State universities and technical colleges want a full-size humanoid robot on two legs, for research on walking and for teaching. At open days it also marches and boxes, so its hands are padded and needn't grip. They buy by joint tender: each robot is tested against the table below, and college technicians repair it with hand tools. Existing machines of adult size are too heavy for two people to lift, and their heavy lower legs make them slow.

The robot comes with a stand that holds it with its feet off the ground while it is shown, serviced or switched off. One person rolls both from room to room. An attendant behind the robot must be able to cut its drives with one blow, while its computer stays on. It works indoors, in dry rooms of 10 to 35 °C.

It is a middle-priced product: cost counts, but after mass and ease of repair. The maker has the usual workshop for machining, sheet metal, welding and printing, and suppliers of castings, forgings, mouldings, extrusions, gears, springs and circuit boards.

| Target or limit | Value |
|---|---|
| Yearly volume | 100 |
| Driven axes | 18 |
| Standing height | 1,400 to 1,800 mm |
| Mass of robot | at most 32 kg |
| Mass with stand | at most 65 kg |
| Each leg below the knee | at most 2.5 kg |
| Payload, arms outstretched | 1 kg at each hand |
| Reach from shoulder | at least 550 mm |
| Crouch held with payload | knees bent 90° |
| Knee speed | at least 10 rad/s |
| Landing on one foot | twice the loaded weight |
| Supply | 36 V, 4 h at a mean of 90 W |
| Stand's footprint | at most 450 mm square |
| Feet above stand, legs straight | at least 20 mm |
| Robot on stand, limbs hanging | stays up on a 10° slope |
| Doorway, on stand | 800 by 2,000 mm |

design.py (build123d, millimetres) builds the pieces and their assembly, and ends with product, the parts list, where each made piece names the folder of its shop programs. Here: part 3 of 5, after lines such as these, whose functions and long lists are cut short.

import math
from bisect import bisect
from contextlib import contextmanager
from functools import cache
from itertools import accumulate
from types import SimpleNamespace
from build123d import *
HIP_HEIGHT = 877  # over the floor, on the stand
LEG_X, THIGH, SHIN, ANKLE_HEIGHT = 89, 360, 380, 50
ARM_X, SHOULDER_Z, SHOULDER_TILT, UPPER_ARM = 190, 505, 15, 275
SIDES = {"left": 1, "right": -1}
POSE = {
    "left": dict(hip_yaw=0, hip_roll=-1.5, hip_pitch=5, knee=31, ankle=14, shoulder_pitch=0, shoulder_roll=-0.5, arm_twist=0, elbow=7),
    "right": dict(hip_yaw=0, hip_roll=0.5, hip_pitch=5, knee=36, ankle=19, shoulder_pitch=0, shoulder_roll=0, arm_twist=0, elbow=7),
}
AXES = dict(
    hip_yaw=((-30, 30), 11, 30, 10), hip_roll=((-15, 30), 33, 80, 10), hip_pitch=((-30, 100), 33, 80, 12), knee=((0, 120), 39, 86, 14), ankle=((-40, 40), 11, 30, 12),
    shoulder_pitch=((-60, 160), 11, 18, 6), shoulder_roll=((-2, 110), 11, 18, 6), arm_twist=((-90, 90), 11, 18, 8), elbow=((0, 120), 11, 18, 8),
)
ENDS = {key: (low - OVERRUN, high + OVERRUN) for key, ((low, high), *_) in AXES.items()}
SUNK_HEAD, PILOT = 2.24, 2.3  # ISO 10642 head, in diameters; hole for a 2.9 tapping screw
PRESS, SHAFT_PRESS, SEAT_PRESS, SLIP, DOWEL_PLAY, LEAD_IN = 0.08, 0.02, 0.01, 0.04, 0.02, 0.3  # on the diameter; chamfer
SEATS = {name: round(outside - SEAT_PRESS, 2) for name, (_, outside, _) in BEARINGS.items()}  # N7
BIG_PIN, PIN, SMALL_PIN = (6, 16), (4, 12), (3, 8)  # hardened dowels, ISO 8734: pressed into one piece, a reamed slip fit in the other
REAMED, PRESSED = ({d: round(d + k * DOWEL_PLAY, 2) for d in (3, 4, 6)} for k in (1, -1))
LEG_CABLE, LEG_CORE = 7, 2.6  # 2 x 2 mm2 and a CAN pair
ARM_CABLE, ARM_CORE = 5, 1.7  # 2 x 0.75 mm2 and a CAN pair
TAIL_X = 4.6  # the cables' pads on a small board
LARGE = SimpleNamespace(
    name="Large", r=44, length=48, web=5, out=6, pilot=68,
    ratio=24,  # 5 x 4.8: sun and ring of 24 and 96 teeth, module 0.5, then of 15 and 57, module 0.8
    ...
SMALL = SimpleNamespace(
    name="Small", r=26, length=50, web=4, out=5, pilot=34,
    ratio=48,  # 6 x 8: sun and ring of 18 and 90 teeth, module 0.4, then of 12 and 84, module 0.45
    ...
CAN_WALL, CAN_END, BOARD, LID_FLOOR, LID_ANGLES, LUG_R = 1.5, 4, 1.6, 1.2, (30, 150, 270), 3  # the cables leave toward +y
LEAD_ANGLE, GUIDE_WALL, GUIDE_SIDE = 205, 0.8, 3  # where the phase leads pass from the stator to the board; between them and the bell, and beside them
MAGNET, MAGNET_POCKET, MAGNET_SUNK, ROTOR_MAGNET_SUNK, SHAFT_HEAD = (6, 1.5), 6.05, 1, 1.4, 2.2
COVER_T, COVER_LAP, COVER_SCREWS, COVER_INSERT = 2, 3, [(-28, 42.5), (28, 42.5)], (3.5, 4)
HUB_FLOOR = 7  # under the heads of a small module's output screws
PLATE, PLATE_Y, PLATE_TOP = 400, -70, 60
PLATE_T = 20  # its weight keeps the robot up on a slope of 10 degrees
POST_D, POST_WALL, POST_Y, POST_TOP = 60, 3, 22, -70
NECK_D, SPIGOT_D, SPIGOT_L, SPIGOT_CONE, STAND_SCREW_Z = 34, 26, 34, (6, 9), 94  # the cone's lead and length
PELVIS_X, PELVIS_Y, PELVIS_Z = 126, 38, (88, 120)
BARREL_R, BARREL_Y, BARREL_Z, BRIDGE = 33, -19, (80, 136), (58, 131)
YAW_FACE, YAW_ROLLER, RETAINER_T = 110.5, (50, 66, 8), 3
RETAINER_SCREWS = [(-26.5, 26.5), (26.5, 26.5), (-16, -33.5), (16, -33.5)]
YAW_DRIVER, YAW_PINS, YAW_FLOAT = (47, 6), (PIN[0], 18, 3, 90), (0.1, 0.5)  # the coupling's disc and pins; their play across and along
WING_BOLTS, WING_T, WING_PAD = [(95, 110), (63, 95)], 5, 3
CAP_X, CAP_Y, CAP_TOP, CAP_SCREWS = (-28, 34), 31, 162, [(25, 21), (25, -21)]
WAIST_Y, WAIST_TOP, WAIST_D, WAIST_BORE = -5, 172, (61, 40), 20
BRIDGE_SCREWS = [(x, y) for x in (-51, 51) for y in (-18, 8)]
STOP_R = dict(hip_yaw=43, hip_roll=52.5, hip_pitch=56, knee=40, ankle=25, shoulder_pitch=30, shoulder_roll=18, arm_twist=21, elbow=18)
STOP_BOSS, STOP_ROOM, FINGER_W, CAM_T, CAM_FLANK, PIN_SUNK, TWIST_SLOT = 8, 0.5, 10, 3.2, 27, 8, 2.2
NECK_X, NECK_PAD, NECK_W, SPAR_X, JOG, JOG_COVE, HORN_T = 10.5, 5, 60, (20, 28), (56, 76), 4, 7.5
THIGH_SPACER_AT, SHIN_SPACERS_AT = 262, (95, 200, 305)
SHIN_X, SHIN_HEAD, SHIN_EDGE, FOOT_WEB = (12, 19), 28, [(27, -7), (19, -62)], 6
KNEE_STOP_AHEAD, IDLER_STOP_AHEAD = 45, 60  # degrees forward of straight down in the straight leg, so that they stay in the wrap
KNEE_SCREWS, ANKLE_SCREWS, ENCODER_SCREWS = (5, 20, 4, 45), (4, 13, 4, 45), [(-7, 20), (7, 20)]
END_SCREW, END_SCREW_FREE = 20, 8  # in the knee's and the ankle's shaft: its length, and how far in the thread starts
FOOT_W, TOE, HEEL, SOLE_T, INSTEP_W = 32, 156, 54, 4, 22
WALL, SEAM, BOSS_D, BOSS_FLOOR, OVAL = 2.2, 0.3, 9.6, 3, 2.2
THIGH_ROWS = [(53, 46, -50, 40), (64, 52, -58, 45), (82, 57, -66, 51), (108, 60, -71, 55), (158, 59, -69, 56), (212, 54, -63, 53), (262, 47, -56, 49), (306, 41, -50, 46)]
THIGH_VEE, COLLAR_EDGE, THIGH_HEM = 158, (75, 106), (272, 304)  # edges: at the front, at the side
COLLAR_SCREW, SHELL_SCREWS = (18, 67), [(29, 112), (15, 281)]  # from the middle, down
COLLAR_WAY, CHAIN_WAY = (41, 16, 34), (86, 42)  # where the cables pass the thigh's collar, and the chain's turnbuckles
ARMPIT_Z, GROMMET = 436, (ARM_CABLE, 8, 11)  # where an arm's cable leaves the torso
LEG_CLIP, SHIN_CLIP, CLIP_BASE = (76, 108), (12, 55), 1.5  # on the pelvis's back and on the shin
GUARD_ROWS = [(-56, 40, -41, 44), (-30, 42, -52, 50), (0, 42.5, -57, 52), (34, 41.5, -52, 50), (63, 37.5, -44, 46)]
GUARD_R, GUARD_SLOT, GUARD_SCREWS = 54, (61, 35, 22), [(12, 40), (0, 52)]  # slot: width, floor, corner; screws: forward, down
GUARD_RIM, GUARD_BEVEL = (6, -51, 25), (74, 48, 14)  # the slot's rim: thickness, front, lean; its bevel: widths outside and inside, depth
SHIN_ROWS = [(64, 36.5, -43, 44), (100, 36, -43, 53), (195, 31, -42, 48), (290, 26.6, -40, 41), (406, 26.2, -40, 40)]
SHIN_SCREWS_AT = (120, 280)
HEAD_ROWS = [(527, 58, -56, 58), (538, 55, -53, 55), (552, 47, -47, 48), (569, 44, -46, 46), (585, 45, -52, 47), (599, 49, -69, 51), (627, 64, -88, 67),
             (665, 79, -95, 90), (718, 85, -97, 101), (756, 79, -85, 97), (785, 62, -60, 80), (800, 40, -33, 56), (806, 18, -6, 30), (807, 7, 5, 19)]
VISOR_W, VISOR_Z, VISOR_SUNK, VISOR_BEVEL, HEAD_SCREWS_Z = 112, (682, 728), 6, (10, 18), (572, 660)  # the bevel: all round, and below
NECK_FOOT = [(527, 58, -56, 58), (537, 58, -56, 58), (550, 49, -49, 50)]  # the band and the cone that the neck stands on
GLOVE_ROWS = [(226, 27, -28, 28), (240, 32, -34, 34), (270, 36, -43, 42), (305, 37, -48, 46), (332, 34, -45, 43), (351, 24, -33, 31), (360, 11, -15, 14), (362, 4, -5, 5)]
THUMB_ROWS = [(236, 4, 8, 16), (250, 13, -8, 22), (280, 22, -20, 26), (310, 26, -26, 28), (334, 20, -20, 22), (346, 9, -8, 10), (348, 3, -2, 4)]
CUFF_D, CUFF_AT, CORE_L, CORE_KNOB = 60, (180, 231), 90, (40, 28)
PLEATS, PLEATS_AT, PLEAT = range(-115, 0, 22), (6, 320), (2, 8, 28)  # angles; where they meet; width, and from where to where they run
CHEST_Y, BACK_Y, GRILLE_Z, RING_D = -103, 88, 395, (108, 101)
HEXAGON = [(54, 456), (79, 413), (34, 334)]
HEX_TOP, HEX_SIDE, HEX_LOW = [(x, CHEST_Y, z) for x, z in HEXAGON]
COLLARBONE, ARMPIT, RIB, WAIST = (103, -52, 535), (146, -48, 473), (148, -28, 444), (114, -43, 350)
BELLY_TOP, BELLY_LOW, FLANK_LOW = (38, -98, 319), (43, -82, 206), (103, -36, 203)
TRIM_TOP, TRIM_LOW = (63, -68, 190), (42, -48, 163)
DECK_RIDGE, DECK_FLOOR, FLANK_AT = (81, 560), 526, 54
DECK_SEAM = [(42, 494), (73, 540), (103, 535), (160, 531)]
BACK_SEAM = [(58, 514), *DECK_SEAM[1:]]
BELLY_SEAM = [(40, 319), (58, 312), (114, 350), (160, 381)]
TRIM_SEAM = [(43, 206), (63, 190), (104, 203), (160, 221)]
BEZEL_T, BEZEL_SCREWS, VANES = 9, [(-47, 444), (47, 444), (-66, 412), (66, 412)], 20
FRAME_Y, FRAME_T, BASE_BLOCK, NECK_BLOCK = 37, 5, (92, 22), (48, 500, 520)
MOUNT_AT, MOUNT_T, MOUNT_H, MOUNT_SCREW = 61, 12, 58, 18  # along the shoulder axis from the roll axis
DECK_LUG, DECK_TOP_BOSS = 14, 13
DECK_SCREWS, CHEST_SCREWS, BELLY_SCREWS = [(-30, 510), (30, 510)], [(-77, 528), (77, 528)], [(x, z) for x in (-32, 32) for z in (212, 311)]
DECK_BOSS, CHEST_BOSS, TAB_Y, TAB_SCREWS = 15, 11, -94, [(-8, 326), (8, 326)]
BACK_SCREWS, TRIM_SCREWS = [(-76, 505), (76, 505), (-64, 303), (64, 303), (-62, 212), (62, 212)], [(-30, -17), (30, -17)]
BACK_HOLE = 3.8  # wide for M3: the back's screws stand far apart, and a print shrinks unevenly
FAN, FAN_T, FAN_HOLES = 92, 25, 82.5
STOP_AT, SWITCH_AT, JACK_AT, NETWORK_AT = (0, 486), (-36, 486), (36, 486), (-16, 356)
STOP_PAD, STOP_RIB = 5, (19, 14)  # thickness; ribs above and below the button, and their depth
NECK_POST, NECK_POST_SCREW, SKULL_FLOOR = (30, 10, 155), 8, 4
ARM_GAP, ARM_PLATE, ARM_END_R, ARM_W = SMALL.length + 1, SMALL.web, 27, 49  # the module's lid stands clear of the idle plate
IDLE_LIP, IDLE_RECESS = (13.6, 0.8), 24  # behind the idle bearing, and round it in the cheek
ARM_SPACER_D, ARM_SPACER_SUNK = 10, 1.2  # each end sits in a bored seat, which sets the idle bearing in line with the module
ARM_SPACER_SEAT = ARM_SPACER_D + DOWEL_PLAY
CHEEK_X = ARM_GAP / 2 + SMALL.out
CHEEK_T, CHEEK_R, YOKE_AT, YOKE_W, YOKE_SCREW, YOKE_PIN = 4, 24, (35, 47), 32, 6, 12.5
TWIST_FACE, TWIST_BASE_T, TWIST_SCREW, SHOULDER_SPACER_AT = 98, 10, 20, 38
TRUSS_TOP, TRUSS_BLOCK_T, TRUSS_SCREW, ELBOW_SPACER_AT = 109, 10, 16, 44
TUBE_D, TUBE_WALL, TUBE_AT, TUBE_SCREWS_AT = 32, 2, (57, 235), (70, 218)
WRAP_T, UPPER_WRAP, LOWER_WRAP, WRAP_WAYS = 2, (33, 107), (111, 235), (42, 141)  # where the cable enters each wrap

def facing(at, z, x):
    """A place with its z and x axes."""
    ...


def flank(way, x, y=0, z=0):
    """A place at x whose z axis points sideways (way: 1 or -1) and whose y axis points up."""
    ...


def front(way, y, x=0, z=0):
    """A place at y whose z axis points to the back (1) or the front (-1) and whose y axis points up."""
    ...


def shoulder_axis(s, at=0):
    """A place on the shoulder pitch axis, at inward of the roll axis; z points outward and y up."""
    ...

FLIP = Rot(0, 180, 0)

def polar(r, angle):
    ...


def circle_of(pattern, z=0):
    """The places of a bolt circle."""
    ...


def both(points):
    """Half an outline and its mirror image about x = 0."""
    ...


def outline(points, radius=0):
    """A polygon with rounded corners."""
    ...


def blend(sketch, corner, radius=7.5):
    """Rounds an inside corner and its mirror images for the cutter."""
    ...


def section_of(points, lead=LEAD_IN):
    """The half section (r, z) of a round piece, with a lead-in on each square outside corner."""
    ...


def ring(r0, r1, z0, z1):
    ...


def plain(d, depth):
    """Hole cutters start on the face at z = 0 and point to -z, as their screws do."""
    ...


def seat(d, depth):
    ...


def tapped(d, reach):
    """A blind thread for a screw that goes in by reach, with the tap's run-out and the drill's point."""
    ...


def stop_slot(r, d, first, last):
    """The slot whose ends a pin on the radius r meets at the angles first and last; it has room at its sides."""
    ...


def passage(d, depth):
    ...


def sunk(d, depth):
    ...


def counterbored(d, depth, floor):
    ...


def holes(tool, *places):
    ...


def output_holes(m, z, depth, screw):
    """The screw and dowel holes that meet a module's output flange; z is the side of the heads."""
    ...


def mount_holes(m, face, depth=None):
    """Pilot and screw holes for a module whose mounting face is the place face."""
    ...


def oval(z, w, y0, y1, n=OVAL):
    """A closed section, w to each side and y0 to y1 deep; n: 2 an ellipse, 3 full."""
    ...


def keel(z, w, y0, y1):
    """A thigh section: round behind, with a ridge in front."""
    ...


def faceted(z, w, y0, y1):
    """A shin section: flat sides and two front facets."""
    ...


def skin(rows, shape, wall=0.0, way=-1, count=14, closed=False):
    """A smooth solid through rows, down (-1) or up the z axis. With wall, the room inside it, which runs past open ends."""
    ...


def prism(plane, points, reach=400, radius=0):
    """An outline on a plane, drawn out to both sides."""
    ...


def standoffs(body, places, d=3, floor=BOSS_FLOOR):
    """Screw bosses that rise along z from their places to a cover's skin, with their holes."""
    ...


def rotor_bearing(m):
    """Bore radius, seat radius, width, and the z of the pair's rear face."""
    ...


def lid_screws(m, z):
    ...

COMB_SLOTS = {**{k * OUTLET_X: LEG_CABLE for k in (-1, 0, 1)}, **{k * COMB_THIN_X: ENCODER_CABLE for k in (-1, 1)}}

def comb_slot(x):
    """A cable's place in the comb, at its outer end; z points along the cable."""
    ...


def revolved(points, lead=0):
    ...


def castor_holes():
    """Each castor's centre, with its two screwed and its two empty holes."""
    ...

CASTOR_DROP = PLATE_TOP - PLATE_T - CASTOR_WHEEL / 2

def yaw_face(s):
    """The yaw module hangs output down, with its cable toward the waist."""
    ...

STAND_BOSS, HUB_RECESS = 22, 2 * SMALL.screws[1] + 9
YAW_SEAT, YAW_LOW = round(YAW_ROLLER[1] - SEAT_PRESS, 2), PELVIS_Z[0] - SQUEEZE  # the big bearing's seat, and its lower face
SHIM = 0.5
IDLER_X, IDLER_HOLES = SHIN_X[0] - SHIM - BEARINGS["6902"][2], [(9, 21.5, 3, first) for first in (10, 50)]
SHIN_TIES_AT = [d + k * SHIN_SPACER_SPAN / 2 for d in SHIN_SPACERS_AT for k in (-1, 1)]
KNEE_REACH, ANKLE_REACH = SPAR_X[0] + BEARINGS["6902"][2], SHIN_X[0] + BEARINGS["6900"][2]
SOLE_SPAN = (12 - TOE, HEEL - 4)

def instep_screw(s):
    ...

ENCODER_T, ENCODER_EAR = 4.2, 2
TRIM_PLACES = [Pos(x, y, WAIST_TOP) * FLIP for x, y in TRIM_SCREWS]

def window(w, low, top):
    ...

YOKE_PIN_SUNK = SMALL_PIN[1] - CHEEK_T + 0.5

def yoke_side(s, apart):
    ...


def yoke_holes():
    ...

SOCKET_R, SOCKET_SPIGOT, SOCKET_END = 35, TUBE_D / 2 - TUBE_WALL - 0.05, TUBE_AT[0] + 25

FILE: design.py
def socket_blank():
    (top, under), start = YOKE_AT, TUBE_AT[0]
    return revolved([(8, top), (SOCKET_R, top), (SOCKET_R, under), (23, under), (TUBE_D / 2 - 0.2, start), (SOCKET_SPIGOT, start), (SOCKET_SPIGOT, SOCKET_END), (8, SOCKET_END)], LEAD_IN)


def make_forearm_socket():
    """The root of the elbow fork, flaring out of the spigot for the tube; z counts from the elbow."""
    with BuildPart() as p:
        add(socket_blank())
        Box(2 * CHEEK_X, YOKE_W, 2 * SOCKET_END, mode=Mode.INTERSECT)
        yoke_holes()
        holes(plain(4, 8), front(1, SOCKET_SPIGOT, 0, TUBE_SCREWS_AT[0]))
    return p.part


def make_forearm_tube():
    with BuildPart() as p:
        revolve(section_of(ring(TUBE_D / 2 - TUBE_WALL, TUBE_D / 2, *TUBE_AT), 0), Axis.Z)
        for d, at in zip((4, 3), TUBE_SCREWS_AT):
            holes(passage(d, 5), front(1, TUBE_D / 2, 0, at))
    return p.part


def make_hand_core():
    """Fills the glove, which closes behind its knob"""
    plug, r, end, knob = TUBE_D / 2 - TUBE_WALL - 0.15, TUBE_D / 2, TUBE_AT[1], CORE_KNOB[0] / 2
    tip = end + CORE_L
    with BuildPart() as p:
        revolve(section_of([(7, end - 28), (plug, end - 28), (plug, end), (r, end), (r, tip - CORE_KNOB[1]), (knob, tip - CORE_KNOB[1]), (knob, tip - 14), (r, tip),
                            (13.5, tip), (13.5, end + 9), (7, end + 2)], 0.8), Axis.Z)
        holes(plain(PILOT, 9), front(1, plug, 0, TUBE_SCREWS_AT[1]))
    return p.part


def arm_plate_end(driven, key, angles):
    """The end of a plate at the roll axis or the elbow: holes for the module, or the idle bearing's seat and the stop slot between those angles."""
    if driven:
        mount_holes(SMALL, Pos())
    else:
        holes(seat(SEATS["6700"], ARM_PLATE - IDLE_LIP[1]), Pos(0, 0, ARM_PLATE))
        holes(plain(IDLE_LIP[0], ARM_PLATE), Pos(0, 0, ARM_PLATE))
        extrude(stop_slot(STOP_R[key], STOP_BOSS, *sorted(angles)), ARM_PLATE, mode=Mode.SUBTRACT)


def mirrored(part):
    with BuildPart() as p:
        add(mirror(part, Plane.YZ, mode=Mode.PRIVATE))
    return p.part

def shoulder_plate(driven):
    end = TWIST_FACE + TWIST_BASE_T
    with BuildPart() as p:
        with BuildSketch():
            Circle(ARM_END_R)
            add(outline(both([(ARM_W / 2, 0), (ARM_W / 2, -end)])))
            add(window(10, -TWIST_FACE - 1, -47), mode=Mode.SUBTRACT)
        extrude(amount=ARM_PLATE)
        arm_plate_end(driven, "shoulder_roll", [180 + SHOULDER_TILT - end for end in ENDS["shoulder_roll"]])
        holes(sunk(3, ARM_PLATE), *(Pos(k * TWIST_SCREW, TWIST_BASE_T / 2 - end, ARM_PLATE) for k in (-1, 1)))
        holes(sunk(4, ARM_PLATE), Pos(0, -SHOULDER_SPACER_AT, ARM_PLATE))
        holes(plain(ARM_SPACER_SEAT, ARM_SPACER_SUNK), Pos(0, -SHOULDER_SPACER_AT) * FLIP)
    return p.part


def make_shoulder_drive_plate(): return shoulder_plate(True)
def make_shoulder_idle_plate(): return shoulder_plate(False)
def make_mirrored_shoulder_idle_plate(): return mirrored(shoulder_plate(False))


TWIST_PIN, TWIST_PIN_SUNK = Pos(STOP_R["arm_twist"], 0, TWIST_BASE_T), PIN[1] - 3


def make_twist_base():
    """Holds the twist module, whose mounting face is z = 0, and the stop pin"""
    with BuildPart() as p:
        Box(ARM_GAP, ARM_W, TWIST_BASE_T, align=(Align.CENTER, Align.CENTER, Align.MIN))
        mount_holes(SMALL, Pos(), TWIST_BASE_T)
        holes(plain(PRESSED[PIN[0]], TWIST_BASE_T), TWIST_PIN)
        holes(tapped(3, 6), *(flank(s, s * ARM_GAP / 2, k * TWIST_SCREW, TWIST_BASE_T / 2) for s in (-1, 1) for k in (-1, 1)))
    return p.part


TRUSS_BOSS = TRUSS_TOP - TWIST_FACE - SMALL.out


def make_truss_block():
    """On the twist module's flange (z = 0), with the slot for the stop pin"""
    top = TRUSS_BOSS + TRUSS_BLOCK_T
    with BuildPart() as p:
        with BuildSketch(Plane.XY.offset(TRUSS_BOSS)):
            Rectangle(ARM_GAP, ARM_W)
        extrude(amount=TRUSS_BLOCK_T)
        extrude(Pos(0, 0, TRUSS_BOSS) * stop_slot(STOP_R["arm_twist"], PIN[0], *(end - 90 for end in ENDS["arm_twist"])), TWIST_SLOT, mode=Mode.SUBTRACT)
        add(FLIP * plain(YOKE_W - 1, TRUSS_BOSS))
        holes(plain(HUB_RECESS, top - HUB_FLOOR), Pos(0, 0, top))
        output_holes(SMALL, Pos(0, 0, HUB_FLOOR), HUB_FLOOR, passage(4, HUB_FLOOR))
        holes(tapped(4, 8), *(flank(s, s * ARM_GAP / 2, k * TRUSS_SCREW, top - TRUSS_BLOCK_T / 2) for s in (-1, 1) for k in (-1, 1)))
    return p.part


def truss_plate(driven):
    """The lattice side of the upper arm, from the elbow up."""
    top, w, bar = UPPER_ARM - TRUSS_TOP, ARM_W / 2, 5
    with BuildPart() as p:
        with BuildSketch() as plan:
            Circle(ARM_END_R)
            add(outline(both([(19, 0), (19, 38), (w, 56), (w, top)])))
            blend(plan, (19, math.sqrt(ARM_END_R**2 - 19**2)))
            for k, y in enumerate(range(78, top - 30, 25)):
                s = (-1) ** k
                add(outline([(s * (w - bar), y - 24), (s * (w - bar), y + 24), (-s * (w - bar), y)], 3.5), mode=Mode.SUBTRACT)
        extrude(amount=ARM_PLATE)
        arm_plate_end(driven, "elbow", [end - 90 for end in ENDS["elbow"]])
        holes(sunk(4, ARM_PLATE), Pos(0, ELBOW_SPACER_AT, ARM_PLATE), *(Pos(k * TRUSS_SCREW, top - TRUSS_BLOCK_T / 2, ARM_PLATE) for k in (-1, 1)))
        holes(plain(ARM_SPACER_SEAT, ARM_SPACER_SUNK), Pos(0, ELBOW_SPACER_AT) * FLIP)
    return p.part


def make_truss_drive_plate(): return truss_plate(True)
def make_truss_idle_plate(): return truss_plate(False)
def make_mirrored_truss_idle_plate(): return mirrored(truss_plate(False))


# ======== Leg covers, in the coordinates of their links

@cache
def thigh_skin(wall=0.0):
    """The thigh, with its ridge eased off above the vee."""
    ridge = dict((r[0], r[2]) for r in THIGH_ROWS)[THIGH_VEE] + wall
    ease = [oval(-d, 85, y, 120, 2) for d, y in ((THIGH_ROWS[0][0] - 10, ridge + 14), (THIGH_VEE + 170, ridge - 21))]
    return (skin(THIGH_ROWS, keel, wall) & Solid.make_loft(ease, ruled=True)).solid()


def collar_zone(gap):
    """All above the line where the black collar meets the white shell."""
    high, low = COLLAR_EDGE
    return prism(Plane.YZ, [(-90, 0), (-90, 12 - high - gap), (-5, -low - gap), (90, -low - gap), (90, 0)])


def half(way):
    """All behind (1) or before (-1) the side seam."""
    return Solid.make_box(600, 300, 1400, Plane((-300, SEAM / 2 if way > 0 else -300 - SEAM / 2, -500)))


def thigh_screws(way, spots):
    return [flank(s, s * SPAR_X[1], way * y, -d) for y, d in spots for s in (-1, 1)]


def thigh_shell(way):
    high, low = THIGH_HEM
    with BuildPart() as p:
        add(thigh_skin())
        add(thigh_skin(WALL), mode=Mode.SUBTRACT)
        add(half(way), mode=Mode.INTERSECT)
        add(collar_zone(SEAM), mode=Mode.SUBTRACT)
        # The hem arches over the knee and slopes up behind, where the calf folds in.
        add(prism(Plane.YZ, [(-70, 10 - high), (-20, -low), (18, -low), (70, 50 - low), (70, -THIGH), (-70, -THIGH)]), mode=Mode.SUBTRACT)
        standoffs(thigh_skin(WALL / 2), thigh_screws(way, SHELL_SCREWS))
    return p.part


def make_thigh_front():
    return thigh_shell(-1)


def make_thigh_back():
    return thigh_shell(1)


def thigh_collar(way):
    top = THIGH_ROWS[0][0]
    deck = lambda drop: prism(Plane.YZ, [(-90, 0), (-90, -top - 1 - drop), (15, -top - 1 - drop), (85, -top - 84 - 1.6 * drop), (85, 0)])  # slopes away from the roll drive
    with BuildPart() as p:
        add(thigh_skin() - deck(0))
        add(thigh_skin(WALL) - deck(WALL), mode=Mode.SUBTRACT)
        add(half(way), mode=Mode.INTERSECT)
        add(collar_zone(0), mode=Mode.INTERSECT)
        with BuildSketch(Plane.XY.offset(-top)):  # way for the thigh plates and the chain
            Rectangle(2 * (NECK_X + LARGE.web) + 2, CHAIN_WAY[0])
            Rectangle(2 * SPAR_X[1] + 1, 66)
            if way > 0:  # and for the cables, with their plugs
                add(window(*COLLAR_WAY))
        extrude(amount=-CHAIN_WAY[1], mode=Mode.SUBTRACT)
        standoffs(thigh_skin(WALL / 2), thigh_screws(way, [COLLAR_SCREW]))
    return p.part


def make_collar_front():
    return thigh_collar(-1)


def make_collar_back():
    return thigh_collar(1)


GUARD_PLACES = [flank(s, s * SHIN_X[1], -y, -d) for y, d in GUARD_SCREWS for s in (-1, 1)]


def guard_slot(width):
    with BuildSketch(mode=Mode.PRIVATE) as sketch:
        RectangleRounded(width, 80, GUARD_SLOT[2], align=(Align.CENTER, Align.MIN))
    return sketch.sketch.face()


def make_knee_guard():
    shape = lambda *row: oval(*row, n=3.2)
    (width, floor, _), (thick, ahead, lean), (wide, narrow, depth) = GUARD_SLOT, GUARD_RIM, GUARD_BEVEL
    mouth = Pos(0, ahead, floor) * Rot(90 - lean, 0, 0)
    with BuildPart() as p:
        add(skin(GUARD_ROWS, shape, count=8))
        add(skin(GUARD_ROWS, shape, 1.3 * WALL, count=8), mode=Mode.SUBTRACT)
        rim = skin(GUARD_ROWS, shape, WALL / 2, count=8) - skin(GUARD_ROWS, shape, thick, count=8)
        add(rim & extrude(mouth * Pos(0, -4, 5) * guard_slot(wide), -depth - 10, mode=Mode.PRIVATE))
        with BuildSketch(Plane.YZ):
            Circle(GUARD_R)
            add(outline([(-70, -70), (14, -70), (14, 0), (-29, 45), (-43, 47), (-70, 20)]))
            add(outline([(12, -62), (32, -20), (32, 70), (70, 70), (70, -62)]), mode=Mode.SUBTRACT)
        extrude(amount=60, both=True, mode=Mode.INTERSECT)
        # The slot that shows the pulleys: bevelled in front, and straight behind its rim.
        sections = [(wide, 10), (wide, 0), (narrow, -depth), (narrow, -2 * depth)]
        add(Solid.make_loft([(mouth * Pos(0, 0, z) * guard_slot(w)).outer_wire() for w, z in sections], ruled=True), mode=Mode.SUBTRACT)
        extrude(front(1, ahead + 2 * depth, 0, floor) * guard_slot(width), 100, mode=Mode.SUBTRACT)
        standoffs(skin(GUARD_ROWS, shape, WALL / 2, count=8), GUARD_PLACES)
    return p.part


def shin_screws(way):
    return [flank(way, way * SHIN_X[1], 0, -d) for d in SHIN_SCREWS_AT]


def shin_shell(way):
    with BuildPart() as p:
        add(skin(SHIN_ROWS, faceted))
        add(skin(SHIN_ROWS, faceted, WALL), mode=Mode.SUBTRACT)
        split(bisect_by=Plane.YZ.offset(way * SEAM / 2), keep=Keep.TOP if way > 0 else Keep.BOTTOM)
        # Cut away behind the knee for the thigh, and rounded off about the ankle.
        add(prism(Plane.YZ, [(14, -40), (14, -54), (60, -116), (60, -40)]), mode=Mode.SUBTRACT)
        add(prism(Plane.YZ, [(-50, 0), (-50, 8 - SHIN), (-16, -18.5 - SHIN), (16, -18.5 - SHIN), (50, 8 - SHIN), (70, 8 - SHIN), (70, 0)], radius=8), mode=Mode.INTERSECT)
        with Locations((0, 0, 18 - SHIN)):
            Box(INSTEP_W + 3, 100, 60, align=(Align.CENTER, Align.CENTER, Align.MAX), mode=Mode.SUBTRACT)
        standoffs(skin(SHIN_ROWS, faceted, WALL / 2), shin_screws(way))
    return p.part


def make_shin_shell_left():
    return shin_shell(1)


def make_shin_shell_right():
    return shin_shell(-1)


# ======== Torso shells and head, in trunk coordinates

def facet(a, b, c):
    """The plane through three corners, facing out of the torso."""
    a, b, c = Vector(a), Vector(b), Vector(c)
    normal = (b - a).cross(c - a)
    return Plane(a, z_dir=normal if normal.dot(a - Vector(0, 0, GRILLE_Z)) > 0 else -normal)


def along(a, b, way):
    """The facet through two corners that runs along the x or y axis."""
    return facet(a, b, Vector(a) + way)


def gem(facets, wall):
    """The convex solid inside the facets and their mirror images."""
    with BuildPart(mode=Mode.PRIVATE) as p:
        with Locations((0, 0, GRILLE_Z)):
            Box(400, 300, 600)
        for plane in facets:
            o, n = plane.origin, plane.z_dir
            for s in (1, -1) if abs(n.X) > 1e-6 else (1,):
                split(bisect_by=Plane((s * o.X, o.Y, o.Z), z_dir=(s * n.X, n.Y, n.Z)).offset(-wall), keep=Keep.BOTTOM)
    return p.part


@cache
def torso_skin(wall=0.0):
    X, Y = (1, 0, 0), (0, 1, 0)
    top = [along(HEX_TOP, COLLARBONE, X), facet(HEX_TOP, HEX_SIDE, ARMPIT), Plane(shoulder_axis(1, FLANK_AT)),
           Plane((DECK_RIDGE[0], 0, DECK_RIDGE[1]), z_dir=(math.tan(math.radians(SHOULDER_TILT)), 0, 1)), Plane.XY.offset(DECK_RIDGE[1])]
    back = [Plane((0, BACK_Y, 0), z_dir=Y), along((0, BACK_Y, 510), (0, 68, DECK_RIDGE[1]), X), facet((56, BACK_Y, 206), (103, 48, 203), (146, 50, 473))]
    belly = [along(BELLY_TOP, BELLY_LOW, X), facet(BELLY_TOP, BELLY_LOW, FLANK_LOW)]
    trim = [along(BELLY_LOW, TRIM_LOW, X), along(FLANK_LOW, TRIM_LOW, Y), facet(FLANK_LOW, TRIM_TOP, TRIM_LOW), Plane((0, 0, TRIM_LOW[2]), z_dir=(0, 0, -1)), along((0, BACK_Y, 206), (0, 50, TRIM_LOW[2]), X)]
    flare = along(WAIST, RIB, Y)
    face = Plane((0, CHEST_Y, 0), z_dir=(0, -1, 0))
    core = gem([*top, *back, *belly, *trim, face, along(FLANK_LOW, WAIST, Y)], wall)
    ribs = gem([*top, *back, *belly, face, flare, Plane((0, 0, 300), z_dir=(0, 0, -1))], wall)
    shield = gem([*top, face, flare, facet(HEX_SIDE, HEX_LOW, ARMPIT), along(HEX_LOW, Vector(BELLY_TOP) + (0, 1, 0), X), Plane((0, 0, 0), z_dir=Y)], wall)
    with BuildPart(mode=Mode.PRIVATE) as p:
        add([core, ribs, shield])
        trough = both([(59 + wall, DECK_FLOOR - wall), (DECK_RIDGE[0] + 4 + wall, DECK_RIDGE[1] + 6 - wall)])
        add(prism(Plane.XZ.offset(69 - wall), trough, reach=260), mode=Mode.SUBTRACT)
    return p.part


def armpit(s):
    """The grommet's place on the flare of the ribs, in the seam of chest and back; z points outward and x across the seam."""
    up = (Vector(RIB[0], 0, RIB[2]) - Vector(WAIST[0], 0, WAIST[2])).normalized()
    return facing((s * (RIB[0] + (ARMPIT_Z - RIB[2]) * up.X / up.Z), 0, ARMPIT_Z), (s * up.Z, 0, -up.X), (0, s, 0))


@cache
def torso_shell():
    with BuildPart(mode=Mode.PRIVATE) as p:
        add(torso_skin())
        add(torso_skin(WALL), mode=Mode.SUBTRACT)
        for s in (-1, 1):
            holes(plain(41, 20), shoulder_axis(s, FLANK_AT - 5))
            holes(plain(GROMMET[1], 2 * WALL), armpit(s) * Pos(0, 0, WALL / 2))
    return p.part


def above(seam, gap=0.0):
    """All above a seam, seen from the front."""
    return prism(Plane.XZ, both([*((x, z + gap) for x, z in seam), (seam[-1][0], 700)]))


def above_trim(gap=0.0):
    """The trim's seam runs level round the back"""
    return above(TRIM_SEAM, gap) - (half(1) - above([(160, BELLY_LOW[2])], gap))


def frame_spots(way, spots):
    """Places on the outer face of the front (-1) or rear (1) frame plate."""
    return [front(way, way * (FRAME_Y + FRAME_T), x, z) for x, z in spots]


def make_chest():
    with BuildPart() as p:
        add(torso_shell() & half(-1) & above(BELLY_SEAM, SEAM))
        add(above(DECK_SEAM), mode=Mode.SUBTRACT)
        with BuildSketch(Plane.XZ.offset(-CHEST_Y - 1)):  # ledge behind the bezel
            add(outline(both(HEXAGON)))
        extrude(amount=1 - BEZEL_T - WALL)
        with BuildSketch(Plane.XZ.offset(-CHEST_Y)):
            add(bezel_outline(SEAM))
        extrude(amount=-BEZEL_T, mode=Mode.SUBTRACT)
        holes(plain(RING_D[0], 20), front(-1, CHEST_Y, 0, GRILLE_Z))
        holes(passage(3, 12), *(front(-1, CHEST_Y, x, z) for x, z in BEZEL_SCREWS))
        standoffs(torso_skin(WALL / 2), frame_spots(-1, CHEST_SCREWS), floor=CHEST_BOSS)
        add(torso_skin(WALL / 2) & prism(Plane.XZ.offset(10 - TAB_Y), both([(16, 320), (16, 335)]), 20))  # pad on the belly's tab
        holes(counterbored(3, 14, BOSS_FLOOR), *(front(-1, TAB_Y - 14, x, z) for x, z in TAB_SCREWS))
    return p.part


def make_belly():
    with BuildPart() as p:
        add(torso_shell() & half(-1) & above(TRIM_SEAM, SEAM))
        add(above(BELLY_SEAM), mode=Mode.SUBTRACT)
        add(prism(Plane.YZ, [(TAB_Y - 2, 306), (TAB_Y + 8, 314), (TAB_Y + 8, 332), (TAB_Y, 332), (TAB_Y, 318.5), (TAB_Y - 2, 318.5)], 30))  # tab behind the chest
        holes(plain(PILOT, 8), *(front(-1, TAB_Y, x, z) for x, z in TAB_SCREWS))
        for at in frame_spots(-1, BELLY_SCREWS):
            add(torso_skin(WALL / 2) & (at * FLIP * plain(8, 90)))
            holes(plain(PILOT, 12), at * FLIP)
    return p.part


def make_back():
    """With the air outlet and the holes for stop button, main switch, charge socket and network socket"""
    with BuildPart() as p:
        add(torso_shell() & half(1) & above_trim(SEAM))
        add(above(BACK_SEAM), mode=Mode.SUBTRACT)
        with Locations((STOP_AT[0], BACK_Y - WALL / 2, STOP_AT[1])):  # a pad between two ribs takes the blow on the stop button
            Box(2 * STOP_RIB[0], STOP_PAD - WALL / 2, 2 * STOP_RIB[0], align=(Align.CENTER, Align.MAX, Align.CENTER))
        for k in (-1, 1):
            add(torso_skin(WALL / 2) & Solid.make_box(300, STOP_RIB[1], 3, Plane((-150, BACK_Y - STOP_RIB[1], STOP_AT[1] + k * STOP_RIB[0] - 1.5))))
        with BuildSketch(Plane.XZ.offset(-BACK_Y)):
            with Locations((0, 410)), GridLocations(46, 9, 2, 9):
                SlotOverall(40, 5)
            with Locations(STOP_AT):
                Circle(22.3 / 2)  # IEC 60947-5-1, 22 mm
            with Locations(SWITCH_AT):
                Rectangle(19.2, 12.9)
            with Locations(JACK_AT):
                Circle(8.2 / 2)
            with Locations(NETWORK_AT):
                Circle(16.3 / 2)  # IEC 61076-2-109, M16 panel thread
        extrude(amount=STOP_PAD + 1, mode=Mode.SUBTRACT)
        standoffs(torso_skin(WALL / 2), frame_spots(1, BACK_SCREWS))
        holes(plain(BACK_HOLE, BOSS_FLOOR), *(at * FLIP for at in frame_spots(1, BACK_SCREWS)))
    return p.part


def deck_top_screws():
    return [shoulder_axis(s, MOUNT_AT + MOUNT_T / 2) * facing((0, MOUNT_H / 2 + DECK_LUG, 0), (0, 1, 0), (1, 0, 0)) for s in (-1, 1)]


def make_deck():
    with BuildPart() as p:
        add(torso_shell() & above(DECK_SEAM, SEAM))
        add(half(1) - above(BACK_SEAM, SEAM), mode=Mode.SUBTRACT)
        holes(plain(44, 10), Pos(0, 0, DECK_FLOOR + 1))
        standoffs(torso_skin(WALL / 2), deck_top_screws(), 4, DECK_TOP_BOSS)
        for at in frame_spots(-1, DECK_SCREWS):
            add(torso_skin(WALL / 2) & (at * FLIP * plain(17, 60)))
            holes(plain(12, 30), at * Pos(0, 0, 30 + DECK_BOSS))
            holes(passage(5, DECK_BOSS), at * Pos(0, 0, DECK_BOSS))
    return p.part


def make_waist_trim():
    with BuildPart() as p:
        add(torso_shell())
        add(above_trim(), mode=Mode.SUBTRACT)
        holes(plain(WAIST_D[1] + 2, 10), Pos(0, WAIST_Y, WAIST_TOP))
        standoffs(torso_skin(WALL / 2), TRIM_PLACES)
    return p.part


def bezel_outline(play=0.0):
    with BuildSketch(mode=Mode.PRIVATE) as sketch:
        add(outline(both(HEXAGON)))
        offset(amount=play - 2, kind=Kind.INTERSECTION)
    return sketch.sketch


def make_bezel():
    """The six-sided bezel with the swept grille and the fan's duct; z points to the front."""
    inner, duct = RING_D[1] / 2, -CHEST_Y - FRAME_Y - FRAME_T - FAN_T - 1
    with BuildPart() as p:
        extrude(Pos(0, -GRILLE_Z) * bezel_outline(), -BEZEL_T)
        Cylinder(inner + 1, duct, align=(Align.CENTER, Align.CENTER, Align.MAX))
        holes(plain(2 * inner - 2, duct), Pos())
        with BuildSketch(Plane.XY.offset(-1)):
            Circle(13)
            with BuildLine(mode=Mode.PRIVATE) as vane:
                ThreePointArc(polar(12, 0), polar(31, 24), polar(inner - 0.2, 33))
            with PolarLocations(0, VANES):
                SlotArc(vane.line.edge(), 1.6)
        extrude(amount=-5)
        with BuildSketch():
            Circle(RING_D[0] / 2 + 0.1)
            Circle(inner - 1, mode=Mode.SUBTRACT)
            Circle(9)
            Circle(7, mode=Mode.SUBTRACT)
        extrude(amount=-2, mode=Mode.SUBTRACT)
        holes(plain(PILOT, BEZEL_T - 1), *(Pos(x, z - GRILLE_Z, -BEZEL_T) * FLIP for x, z in BEZEL_SCREWS))
    return p.part


def make_light_ring():
    """The green ring round the grille; it has no lamp behind it"""
    with BuildPart() as p:
        revolve(section_of(ring(RING_D[1] / 2, RING_D[0] / 2, 0, 3.5), 0), Axis.Z)
        fillet(p.edges().group_by(Axis.Z)[-1], 1.2)
    return p.part


@cache
def head_skin(wall=0.0):
    return skin(HEAD_ROWS, oval, wall, way=1, count=30, closed=True)


def neck_foot():
    """Takes the place of the neck's lowest part, with a small step to the rest."""
    low, top = NECK_FOOT[0][0], NECK_FOOT[-1][0]
    walls = [(z, w - t, y0 + t, y1 - t) for (z, w, y0, y1), t in zip(NECK_FOOT, (WALL, WALL + 1, 2 * WALL + 1))]
    add(Solid.make_box(200, 200, top - low + 1, Plane((-100, -100, low - 1))), mode=Mode.SUBTRACT)
    add(Solid.make_loft([oval(*row) for row in NECK_FOOT], ruled=True) - Solid.make_loft([oval(*row) for row in walls], ruled=True))


@cache
def visor_ground(sunk_by):
    """The upright curved face that the visor follows."""
    _, w, y0, y1 = HEAD_ROWS[8]
    return Solid.extrude(Face(oval(VISOR_Z[0] - 20, w - sunk_by, y0 + sunk_by, y1 - sunk_by)), (0, 0, 100))


def visor_window(grow):
    low, high = VISOR_Z[0] - grow, VISOR_Z[1] + grow
    w = VISOR_W / 2 + grow
    with BuildPart(mode=Mode.PRIVATE) as p:
        with BuildSketch(Plane.XZ.offset(20)) as sketch:
            with BuildLine():
                ThreePointArc((-w, high - 6), (0, high), (w, high - 6))
                Line((w, high - 6), (w, low + 6))
                ThreePointArc((w, low + 6), (0, low), (-w, low + 6))
                Line((-w, low + 6), (-w, high - 6))
            make_face()
            fillet(sketch.vertices(), 15 + grow)
        extrude(amount=100)
    return p.part


def visor_bevel():
    """The flare from the visor's edge out to the face."""
    edge, (_, w, y0, y1) = visor_window(0).faces().sort_by(Axis.Y)[-1].outer_wire(), HEAD_ROWS[8]
    middle, count, loops = Vector(0, (edge @ 0).Y, sum(VISOR_Z) / 2), 48, []
    for sunk_by, flat in ((VISOR_SUNK + 1, -20), (VISOR_SUNK + 1, 0), (-3, 0), (-3, -130)):
        points = []
        for k in range(count):
            at, across = edge @ (k / count), (edge % (k / count)).cross(Vector(0, 1, 0))
            chin = (VISOR_BEVEL[1] - VISOR_BEVEL[0]) * min((at.Z - middle.Z) / (middle.Z - VISOR_Z[0]), 0) ** 2
            at += (across * math.copysign(VISOR_BEVEL[0], across.dot(at - middle)) - Vector(0, 0, chin)) * (1 - sunk_by / VISOR_SUNK)
            points.append((at.X, flat or (y0 + y1) / 2 - ((y1 - y0) / 2 - sunk_by) * (1 - abs(at.X / (w - sunk_by)) ** OVAL) ** (1 / OVAL), at.Z))
        loops.append(Wire([Edge.make_spline(points, periodic=True, parameters=list(range(count + 1)))]))
    return Solid.make_loft(loops, ruled=True)


HEAD_PLACES = {way: [front(way, way * NECK_POST[1] / 2, 0, z) for z in HEAD_SCREWS_Z] for way in (-1, 1)}


def make_face_shell():
    with BuildPart() as p:
        add(head_skin(WALL))
        add(visor_window(VISOR_BEVEL[1]) - visor_ground(VISOR_SUNK + 2 * WALL), mode=Mode.SUBTRACT)
        room = p.part
    with BuildPart() as p:
        add(head_skin())
        add(room, mode=Mode.SUBTRACT)
        neck_foot()
        add(half(-1), mode=Mode.INTERSECT)
        add(visor_window(0) - visor_ground(VISOR_SUNK + WALL), mode=Mode.SUBTRACT)
        add(visor_bevel() - visor_ground(VISOR_SUNK + 1.5), mode=Mode.SUBTRACT)
        for at in HEAD_PLACES[-1]:
            add(head_skin(WALL / 2) & (at * FLIP * plain(11, 120)))
            holes(plain(5.1, 12), at * FLIP)  # the insert is bonded in, as resin doesn't melt
    return p.part


def make_skull_shell():
    with BuildPart() as p:
        add(head_skin())
        add(head_skin(WALL), mode=Mode.SUBTRACT)
        neck_foot()
        add(half(1), mode=Mode.INTERSECT)
        for at in HEAD_PLACES[1]:
            add(head_skin(WALL / 2) & (at * FLIP * plain(11.5, 120)))
            holes(counterbored(4, 120, SKULL_FLOOR), at * Pos(0, 0, 120))
    return p.part


def make_visor():
    with BuildPart() as p:
        add(visor_window(-SEAM))
        add(visor_ground(VISOR_SUNK), mode=Mode.INTERSECT)
        add(visor_ground(VISOR_SUNK + WALL - 0.05), mode=Mode.SUBTRACT)
    return p.part


def make_hip_cap():
    (x0, x1), height = CAP_X, CAP_TOP - PELVIS_Z[1]
    with BuildPart() as p:
        with BuildSketch(), Locations(((x0 + x1) / 2, 0)):
            RectangleRounded(x1 - x0, 2 * CAP_Y, 4)
        extrude(amount=height)
        chamfer(p.edges().group_by(Axis.Z)[-1], 2)
        with BuildSketch(), Locations(((x0 + x1) / 2, 0)):
            RectangleRounded(x1 - x0 - 2 * WALL, 2 * (CAP_Y - WALL), 4)
        extrude(amount=height - 1.2, mode=Mode.SUBTRACT)
        with Locations(*CAP_SCREWS):
            Box(14, 16, height - 2, align=(Align.CENTER, Align.CENTER, Align.MIN))
        holes(plain(2 * SMALL.r + 1, height - 1.2), FLIP)
        holes(counterbored(3, height, BOSS_FLOOR), *(Pos(x, y, height) for x, y in CAP_SCREWS))
        with Locations((x0, 0, height - 5.7)):  # for the yaw drive's cable and its plugs
            Box(10, SMALL.notch[0] + 2, 9, mode=Mode.SUBTRACT)
    return p.part


# ======== Gloves and wraps, bought

def make_left_glove():
    with BuildPart() as p:
        add(Pos(5, 0) * skin(GLOVE_ROWS, oval, count=16))
        with BuildSketch(Plane.XZ.offset(10)) as pleats, Locations((PLEATS_AT[0], -PLEATS_AT[1])):  # where the leather is gathered over the fingertips
            with Locations(*(Rot(0, 0, angle) * Pos(sum(PLEAT[1:]) / 2, 0) for angle in PLEATS)):
                Rectangle(PLEAT[2] - PLEAT[1], PLEAT[0])
        add(extrude(pleats.sketch, 50, mode=Mode.PRIVATE) - Pos(5, PLEAT[0]) * skin(GLOVE_ROWS, oval, count=16), mode=Mode.SUBTRACT)
        add(Pos(-18, -24) * skin(THUMB_ROWS, oval, count=12))
        with Locations((0, 0, -sum(CUFF_AT) / 2)):
            cuff = Cylinder(CUFF_D / 2, CUFF_AT[1] - CUFF_AT[0], mode=Mode.PRIVATE)
        add(cuff.fillet(4, cuff.edges().filter_by(GeomType.CIRCLE)))
        with Locations((0, 0, -CUFF_AT[0] - 8), (0, 0, 12 - CUFF_AT[1])):  # piped seams of the wrist band
            Torus(CUFF_D / 2 - 0.8, 2)
        holes(plain(TUBE_D + 6, TUBE_AT[1] - CUFF_AT[0] + 1), Pos(0, 0, -CUFF_AT[0]))
        holes(plain(TUBE_D - 1, TUBE_AT[1] + CORE_L - CUFF_AT[0]), Pos(0, 0, -CUFF_AT[0]))  # the padding grips the core and closes behind its knob
        holes(plain(CORE_KNOB[0] - 1, CORE_KNOB[1]), Pos(0, 0, CORE_KNOB[1] - TUBE_AT[1] - CORE_L))
    return p.part


def make_right_glove():
    with BuildPart() as p:
        add(mirror(make_left_glove(), Plane.YZ, mode=Mode.PRIVATE))
    return p.part


def wrap(w, depth, span, ways):
    """Wound round the arm, it binds the cables where they pass between its turns; +x is outward."""
    with BuildPart() as p:
        with BuildSketch(Plane.XY.offset(-span[0])):
            RectangleRounded(w + 2 * WRAP_T, depth + 2 * WRAP_T, 1.5 * WRAP_T)
            Rectangle(w, depth, mode=Mode.SUBTRACT)
        extrude(amount=span[0] - span[1])
        for at, length in ways:
            with BuildSketch(at):
                SlotOverall(length, ARM_CABLE + 0.4)
            extrude(amount=WRAP_T, both=True, mode=Mode.SUBTRACT)
    return p.part


TWIST_LEAD_Z = TWIST_FACE + SMALL.board_z - BOARD - ARM_CABLE / 2  # below the roll axis, where the cables lie on the twist drive's board


def make_shoulder_wrap():
    x = SMALL.r + WRAP_T / 2
    return wrap(2 * SMALL.r, ARM_GAP + 2 * ARM_PLATE, UPPER_WRAP, [(flank(-1, -x, 0, -WRAP_WAYS[0]), 12), (flank(1, x, -TAIL_X, -TWIST_LEAD_Z), 6)])


def make_arm_wrap():
    return wrap(ARM_GAP + 2 * ARM_PLATE, ARM_W, LOWER_WRAP, [(flank(1, ARM_GAP / 2 + ARM_PLATE + WRAP_T / 2, 0, -WRAP_WAYS[1]) * Rot(0, 0, 90), 10)])


# ======== Putting it together: each call places copies, names their body and adds a step to the order

PLACES, BODIES, STEPS = {}, {"trunk": []}, [[]]
JOINS, JOINTS, STOPS, COUPLES, DRIVES, TOOLS, FRAMES, PLUGS, COMBS, CABLES = [], [], [], [], [], [], {}, {}, {}, []
TRUNK = Pos(0, 0, HIP_HEIGHT)


def way(at, *v):
    """A direction of the place at, in the product's frame; its z axis if none is given."""
    return [round(c, 6) for c in (at * Pos(*(v or (0, 0, 1)))).position - at.position]


def spot(at, *v):
    return [round(c, 3) for c in (at * Pos(*(v or (0, 0, 0)))).position]


def copy(piece, at, body):
    PLACES.setdefault(piece, []).append(at)
    name = f"{piece}-{len(PLACES[piece])}"
    BODIES.setdefault(body, []).append(name)
    return name


def step(copies, come=None, travel=0, **how):
    STEPS[-1].append({"put": list(copies), **({"from": come, "travel": travel} if come and STEPS[-1] else {}), **how})


def put(piece, at, body, travel=40, come=None, join=(), path=None):
    """One copy, which comes along its own z axis (from behind, if travel is negative) unless come or path says otherwise."""
    name = copy(piece, at, body)
    if path:
        step([name], path=path)
    else:
        step([name], come or way(at, 0, 0, math.copysign(1, travel)), abs(travel))
    JOINS.extend([name, other, how] for other, how in zip(join[::2], join[1::2]))
    return name


def screws(kind, d, length, places, body):
    """Screws go in along their axes, those in tapped metal with medium thread locker; those that are parallel share a step."""
    sets = {}
    for at in places:
        sets.setdefault(tuple(round(c, 4) for c in way(at)), []).append(copy(f"{kind} screw {'ST' if kind == 'Tapping' else 'M'}{d}x{length}", at, body))
    for come, names in sets.items():
        step(names, list(come), length + 1)


def dowels(size, places, sunk_by, body, host):
    """Each stands on its place, and is pressed so far into its host."""
    return [put("Dowel {}x{}".format(*size), at * Pos(0, 0, -sunk_by), body, sunk_by + 1, join=(host, "press")) for at in places]


@contextmanager
def aside(name, come=None, travel=0):
    """What is put inside is built on the bench first, and then goes in as one."""
    STEPS.append([])
    yield
    steps = STEPS.pop()
    STEPS[-1].append({"group": name, "steps": steps})
    first = not any("put" in s for s in STEPS[-1])
    STEPS[-1].append({"put": ["@" + name], **({} if first else {"from": come, "travel": travel})})


def bearing(name, at, inner_body, outer_body, travel, housing):
    inner, outer = copy(f"{name} inner ring", at, inner_body), copy(f"{name} outer ring", at, outer_body)
    step([inner, outer], way(at, 0, 0, math.copysign(1, travel)), abs(travel))
    JOINS.append([outer, housing, "press"])
    return inner


def hinge(name, on, moves, at, axis, **more):
    JOINTS.append({"name": name, "type": "hinge", "on": on, "moves": moves, "at": spot(at), "axis": axis, **more})

def module(m, name, face, out, case, driven, follows, axis, travel=20, reverse=False):
    """A drive module on its mounting face; out is the same place, turned with the output."""
    n, rotor = m.name, name + " rotor"
    rear, width = rotor_bearing(m)[3], rotor_bearing(m)[2]

    def motor(housing):
        """The phase leads are bonded into their guide before the bell goes on. The shaft is pressed into the rear bearing while a tube backs its inner ring;
        the front bearing, pushed by both its rings, and the sun follow while the shaft's head is backed."""
        race = bearing("Bearing " + m.bearing, face * Pos(0, 0, rear), rotor, case, 40, housing)
        put(f"{n} lead guide", face * Rot(0, 0, LEAD_ANGLE), case, -30, join=(housing, "glue"))
        stator = put(f"{n} stator", face, case, -30, join=(housing, "glue"))
        with aside(name + " bell", way(face, 0, 0, -1), 30):
            bell = put(f"{n} rotor", face, rotor)
            shaft = put(f"{n} rotor shaft", face, rotor, -25, join=(bell, "press", race, "press"))
        JOINS.append([bearing("Bearing " + m.bearing, face * Pos(0, 0, rear + width), rotor, case, 40, housing), shaft, "press"])
        sun = put(f"{n} sun gear", face, rotor, 30, join=(shaft, "press"))
        put("Rotor magnet", face * Pos(0, 0, m.bell[1] - SHAFT_HEAD + ROTOR_MAGNET_SUNK) * FLIP, rotor, 5, join=(shaft, "glue"))
        return stator, bell, sun

    def roller(come):
        return bearing(f"{n} roller", face * Pos(0, 0, m.roller_z), driven, case, 30 * come, body)

    with aside(name + " drive", way(face, 0, 0, -1), travel):
        body = put(f"{n} body", face, case)
        if m is LARGE:
            stator, bell, sun = motor(body)
            gear = put("Large ring gear", face, case)
            with aside(name + " output", way(face), 40):  # the bearing is pressed on to the carrier while that can be backed, and then goes in by its outer ring
                carrier, race = put("Large planet carrier", out, driven), roller(1)
        else:
            race, carrier, gear = roller(-1), copy("Small planet carrier", out, driven), copy("Small ring gear", face, case)
            step([gear, carrier], way(face, 0, 0, -1), 40)
            with aside(name + " shield", way(face, 0, 0, -1), 10):
                stator, bell, sun = motor(put("Small shield", face, case, join=(body, "glue")))  # the can then squeezes the wall on to it
        JOINS.append([gear, body, "glue"])  # retaining compound: the thin wall alone would not grip the peak torque
        JOINS.append([race, carrier, "press"])
        put(f"{n} flange", out, driven, 25)
        shell = put(f"{n} can", face, case, -45, join=(body, "press"))
        board = face * Pos(0, 0, m.board_z) * FLIP
        put(f"{n} driver board", board, case, 10)
        with aside(name + " lid", way(board), 10):
            top = put(f"{n} lid", face, case)
            for x, y in m.thermal_pads:
                put(f"{n} thermal pad", board * Pos(x, y, BOARD), case, -10, join=(top, "glue"))  # by its adhesive side
        screws("Countersunk", 2.5, 10, [face * at for at in lid_screws(m, -m.length)], case)
        if m is LARGE:
            with aside(name + " comb", way(face, 0, 1, 0), 15):
                COMBS[name] = put("Cable comb", face, case, join=(shell, "glue"))
                for x, y in COVER_SCREWS:
                    put("Insert M2.5", face * Pos(x, y, -m.length) * FLIP, case, 6, join=(COMBS[name], "press"))
        else:
            step([copy("Lid potting", face, case)], in_place="poured")
            JOINS.append([last("Lid potting"), top, "glue"])
    hinge(rotor, case, rotor, face * Pos(0, 0, rear + width), axis)
    COUPLES.append({"follows": rotor, "drive": follows, "ratio": -m.ratio if reverse else m.ratio, "between": [sun, carrier], "unit": True})
    PLUGS[name] = (m, case, face)
    return [stator, bell]


def shut(name, *cables):
    """Closes a large drive, once the cables lie in those slots of its comb; rubber plugs fill the others."""
    m, body, face = PLUGS[name]
    for x, d in COMB_SLOTS.items():
        if x not in cables:
            put("Large blanking plug" if d == LEG_CABLE else "Small blanking plug", face * comb_slot(x), body, 10, join=(COMBS[name], "press"))
    at = face * Pos(0, 0, -m.length) * FLIP
    put("Socket cover", at, body, 5)
    screws("Countersunk", 2.5, 6, [at * Pos(x, y, COVER_T) for x, y in COVER_SCREWS], body)


def mount_screws(m, face, body, depth=None):
    depth = depth or m.web
    screws("Countersunk", m.mount[0], 12 if m is LARGE else depth + 6, [face * at for at in circle_of(m.mount, depth)], body)


def output_screws(m, kind, length, at, body):
    screws(kind, m.screws[0], length, [at * place for place in circle_of(m.screws)], body)


def yoke_dowels(at, body, host):
    dowels(SMALL_PIN, [at * place for s in (-1, 1) for place in yoke_side(s, YOKE_PIN)], YOKE_PIN_SUNK, body, host)


def axis_of(side, key, on, moves, at, axis, motor, **more):
    name, (span, rated, peak, speed) = f"{side} {key.replace('_', ' ')}", AXES[key]
    hinge(name, on, moves, at, axis, range=[v - POSE[side][key] for v in span])
    DRIVES.append({"joint": name, "by": motor, "rated": rated, "peak": peak, "speed": round(math.degrees(speed)), "brake": False, **more})


def end_stops(side, key, low, high=None):
    """The two copies that meet just past each end of an axis's range."""
    STOPS.extend({"joint": f"{side} {key.replace('_', ' ')}", "at": end - POSE[side][key], "between": list(pair)} for end, pair in zip(ENDS[key], (low, high or low)))


def last(piece):
    return f"{piece}-{len(PLACES[piece])}"


def leg_frames(side):
    s, pose = SIDES[side], POSE[side]
    hip = TRUNK * Pos(s * LEG_X, 0, 0) * Rot(0, 0, s * pose["hip_yaw"])
    fork = hip * Rot(0, -s * pose["hip_roll"], 0)
    thigh = fork * Rot(-pose["hip_pitch"], 0, 0)
    shin = thigh * Pos(0, 0, -THIGH) * Rot(pose["knee"], 0, 0)
    foot = shin * Pos(0, 0, -SHIN) * Rot(-pose["ankle"], 0, 0)
    FRAMES.update({f"{side} {link}": at for link, at in dict(hip=hip, fork=fork, thigh=thigh, shin=shin, foot=foot).items()})
    return hip, fork, thigh, shin, foot


def build_stand():
    base = Pos(0, PLATE_Y, PLATE_TOP - PLATE_T)
    with aside("stand"):
        plate = put("Stand plate", base, "trunk")
        post = put("Stand post", Pos(0, POST_Y, PLATE_TOP), "trunk", 10, join=(plate, "weld"))  # MIG fillet
        put("Stand neck", TRUNK * Pos(0, POST_Y, 0), "trunk", 20, join=(post, "weld"))
        for (x, y), used, _ in castor_holes():
            at = base * Pos(x, y)
            step([copy("Castor fork", at, "trunk"), copy("Castor wheel", at * flank(1, 0, 0, -CASTOR_DROP), "trunk")], [0, 0, -1], 10)
            screws("Button", 6, 30, [base * Pos(*hole, PLATE_T) for hole in used], "trunk")
            step([copy("Nut M6", base * Pos(*hole, -2) * FLIP, "trunk") for hole in used], [0, 0, -1], 12)


def build_pelvis():
    with aside("pelvis", [0, 0, 1], 40):
        put("Pelvis", TRUNK, "trunk")
        for side, s in SIDES.items():
            hip, link, face = leg_frames(side)[0], f"{side} hip", TRUNK * yaw_face(s)
            out = hip * facing((0, 0, YAW_FACE), (0, 0, -1), (1, 0, 0))
            motor = module(SMALL, f"{side} hip yaw", face, out, "trunk", link, f"{side} hip yaw", [0, 0, s], 30)
            axis_of(side, "hip_yaw", "trunk", link, hip * Pos(0, 0, PELVIS_Z[0] + 2), [0, 0, s], motor)
            mount_screws(SMALL, face, "trunk")
            disc = out * Pos(0, 0, SMALL.out)
            with aside(f"{side} yaw driver", way(out), 40):
                driver = put("Yaw driver", disc, link)
                dowels(PIN, [disc * at for at in circle_of(YAW_PINS, YAW_DRIVER[1])], YAW_DRIVER[1], link, driver)
            output_screws(SMALL, "Cap", 20, disc * Pos(0, 0, YAW_DRIVER[1]), link)
            with aside(f"{side} yaw hub", way(out), 30):
                hub = put("Yaw hub", disc * Pos(0, 0, YAW_DRIVER[1] + YAW_FLOAT[1]), link)
                JOINS.append([bearing("Yaw roller", hip * Pos(0, 0, YAW_LOW), link, "trunk", -20, "Pelvis-1"), hub, "press"])
            below = TRUNK * Pos(s * LEG_X, 0, YAW_LOW) * FLIP
            put("Yaw retainer", below, "trunk", 15)
            screws("Countersunk", 3, 10, [below * Pos(x, y, RETAINER_T) for x, y in RETAINER_SCREWS], "trunk")
            cap = TRUNK * Pos(s * LEG_X, 0, PELVIS_Z[1]) * Rot(0, 0, 90 - 90 * s)
            put("Hip cap", cap, "trunk", 50)
            screws("Cap", 3, 10, [cap * Pos(x, y, BOSS_FLOOR) for x, y in CAP_SCREWS], "trunk")
            put("Leg cable clip", TRUNK * front(1, PELVIS_Y, s * LEG_CLIP[0], LEG_CLIP[1]) * Rot(0, 0, 90), "trunk", 10, join=("Pelvis-1", "glue"))
            put(f"{side.title()} wing", TRUNK * front(-1, -PELVIS_Y), "trunk", 20)
            screws("Button", 5, 16, [TRUNK * front(-1, -PELVIS_Y - WING_T - WING_PAD, s * x, z) for x, z in WING_BOLTS], "trunk")
        screws("Button", 4, 6, [TRUNK * Pos(x, y, BRIDGE[1]) for x, y in BRIDGE_SCREWS], "trunk")
    screws("Cap", 6, 20, [TRUNK * front(1, POST_Y + STAND_BOSS, 0, STAND_SCREW_Z)], "trunk")


def close_joint(piece, at, reach, screw, shaft_body, link, encoder_at):
    """The knee's or the ankle's shaft, with its end screw, magnet and encoder."""
    shaft = put(piece, at, shaft_body, 2 * reach + 5)
    end = at * Pos(0, 0, -reach) * FLIP
    put(f"Washer M{screw}", end, shaft_body, 10)
    screws("Button", screw, END_SCREW, [end * Pos(0, 0, WASHERS[screw][2])], shaft_body)
    put("Encoder magnet", at * Pos(0, 0, reach + SHAFT_HEAD - MAGNET_SUNK), shaft_body, 10, join=(shaft, "glue"))
    put("Joint encoder", encoder_at, link, 10)
    screws("Button", 3, 8, [encoder_at * Pos(x, y, ENCODER_EAR) for x, y in ENCODER_SCREWS], link)


def build_shin(side):
    s, (_, _, _, shin, foot) = SIDES[side], leg_frames(side)
    link, toe, idler = f"{side} shin", f"{side} foot", f"{side} ankle idler"
    inner, outer, thick = shin * flank(-s, -s * SHIN_X[0]), shin * flank(s, s * SHIN_X[0]), SHIN_X[1] - SHIN_X[0]
    middle, ankle, outward = shin * flank(s, 0), foot * flank(s, 0), way(shin, s, 0, 0)
    FRAMES[idler] = middle * Rot(0, 0, -s * POSE[side]["ankle"])
    with aside(link, way(shin, -s, 0, 0), 80):
        plate = put("Shin plate", inner, link)
        bearing("Bearing 6900", inner * Pos(0, -SHIN), toe, link, -15, plate)
        pin, = dowels(BIG_PIN, [inner * Pos(0, STOP_R["ankle"] - SHIN) * FLIP], thick, link, plate)
        knee = put("Knee pulley", middle * Rot(0, 0, (1 - s) * KNEE_STOP_AHEAD), link, 20)
        screws("Countersunk", 5, 20, [inner * at for at in circle_of(KNEE_SCREWS, thick)], link)
        step([copy("Shin spacer", inner * Pos(0, -d) * FLIP, link) for d in SHIN_SPACERS_AT], outward, 10)
        screws("Countersunk", 5, 16, [inner * Pos(0, -d, thick) for d in SHIN_TIES_AT], link)
        with aside(toe, outward, 40):
            blade = put("Foot", foot * flank(1, 0), toe)
            put("Sole", foot * Pos(0, sum(SOLE_SPAN) / 2, -ANKLE_HEIGHT), toe, -10, join=(blade, "glue"))
            screws("Button", 4, 6, [foot * flank(1, 0) * instep_screw(s)], toe)
            pulley = put("Ankle pulley", ankle, toe, 20)
            end_stops(side, "ankle", (put("Ankle hub", ankle * FLIP, toe, 20), pin))
            screws("Countersunk", 4, 20, [ankle * FLIP * at for at in circle_of(ANKLE_SCREWS, INSTEP_W / 2)], toe)
        with aside(idler, outward, 20):
            wheel = put("Knee idler", FRAMES[idler], idler)
            bearing("Bearing 6902", middle * Pos(0, 0, IDLER_X), link, idler, 15, wheel)
        put("Shim", middle * Pos(0, 0, SHIN_X[0] - SHIM), link, 10)
        with aside(f"{side} outer shin plate", outward, 20):
            plate = put("Shin plate", outer, link)
            bearing("Bearing 6900", outer * Pos(0, -SHIN), toe, link, -15, plate)
            put("Shin cable clip", outer * Pos(s * SHIN_CLIP[0], -SHIN_CLIP[1], thick), link, 10, join=(plate, "glue"))
        screws("Countersunk", 5, 16, [outer * Pos(0, -d, thick) for d in SHIN_TIES_AT], link)
        close_joint("Ankle shaft", ankle, ANKLE_REACH, 4, toe, link, outer * Pos(0, -SHIN, thick))
    return knee, wheel, pulley
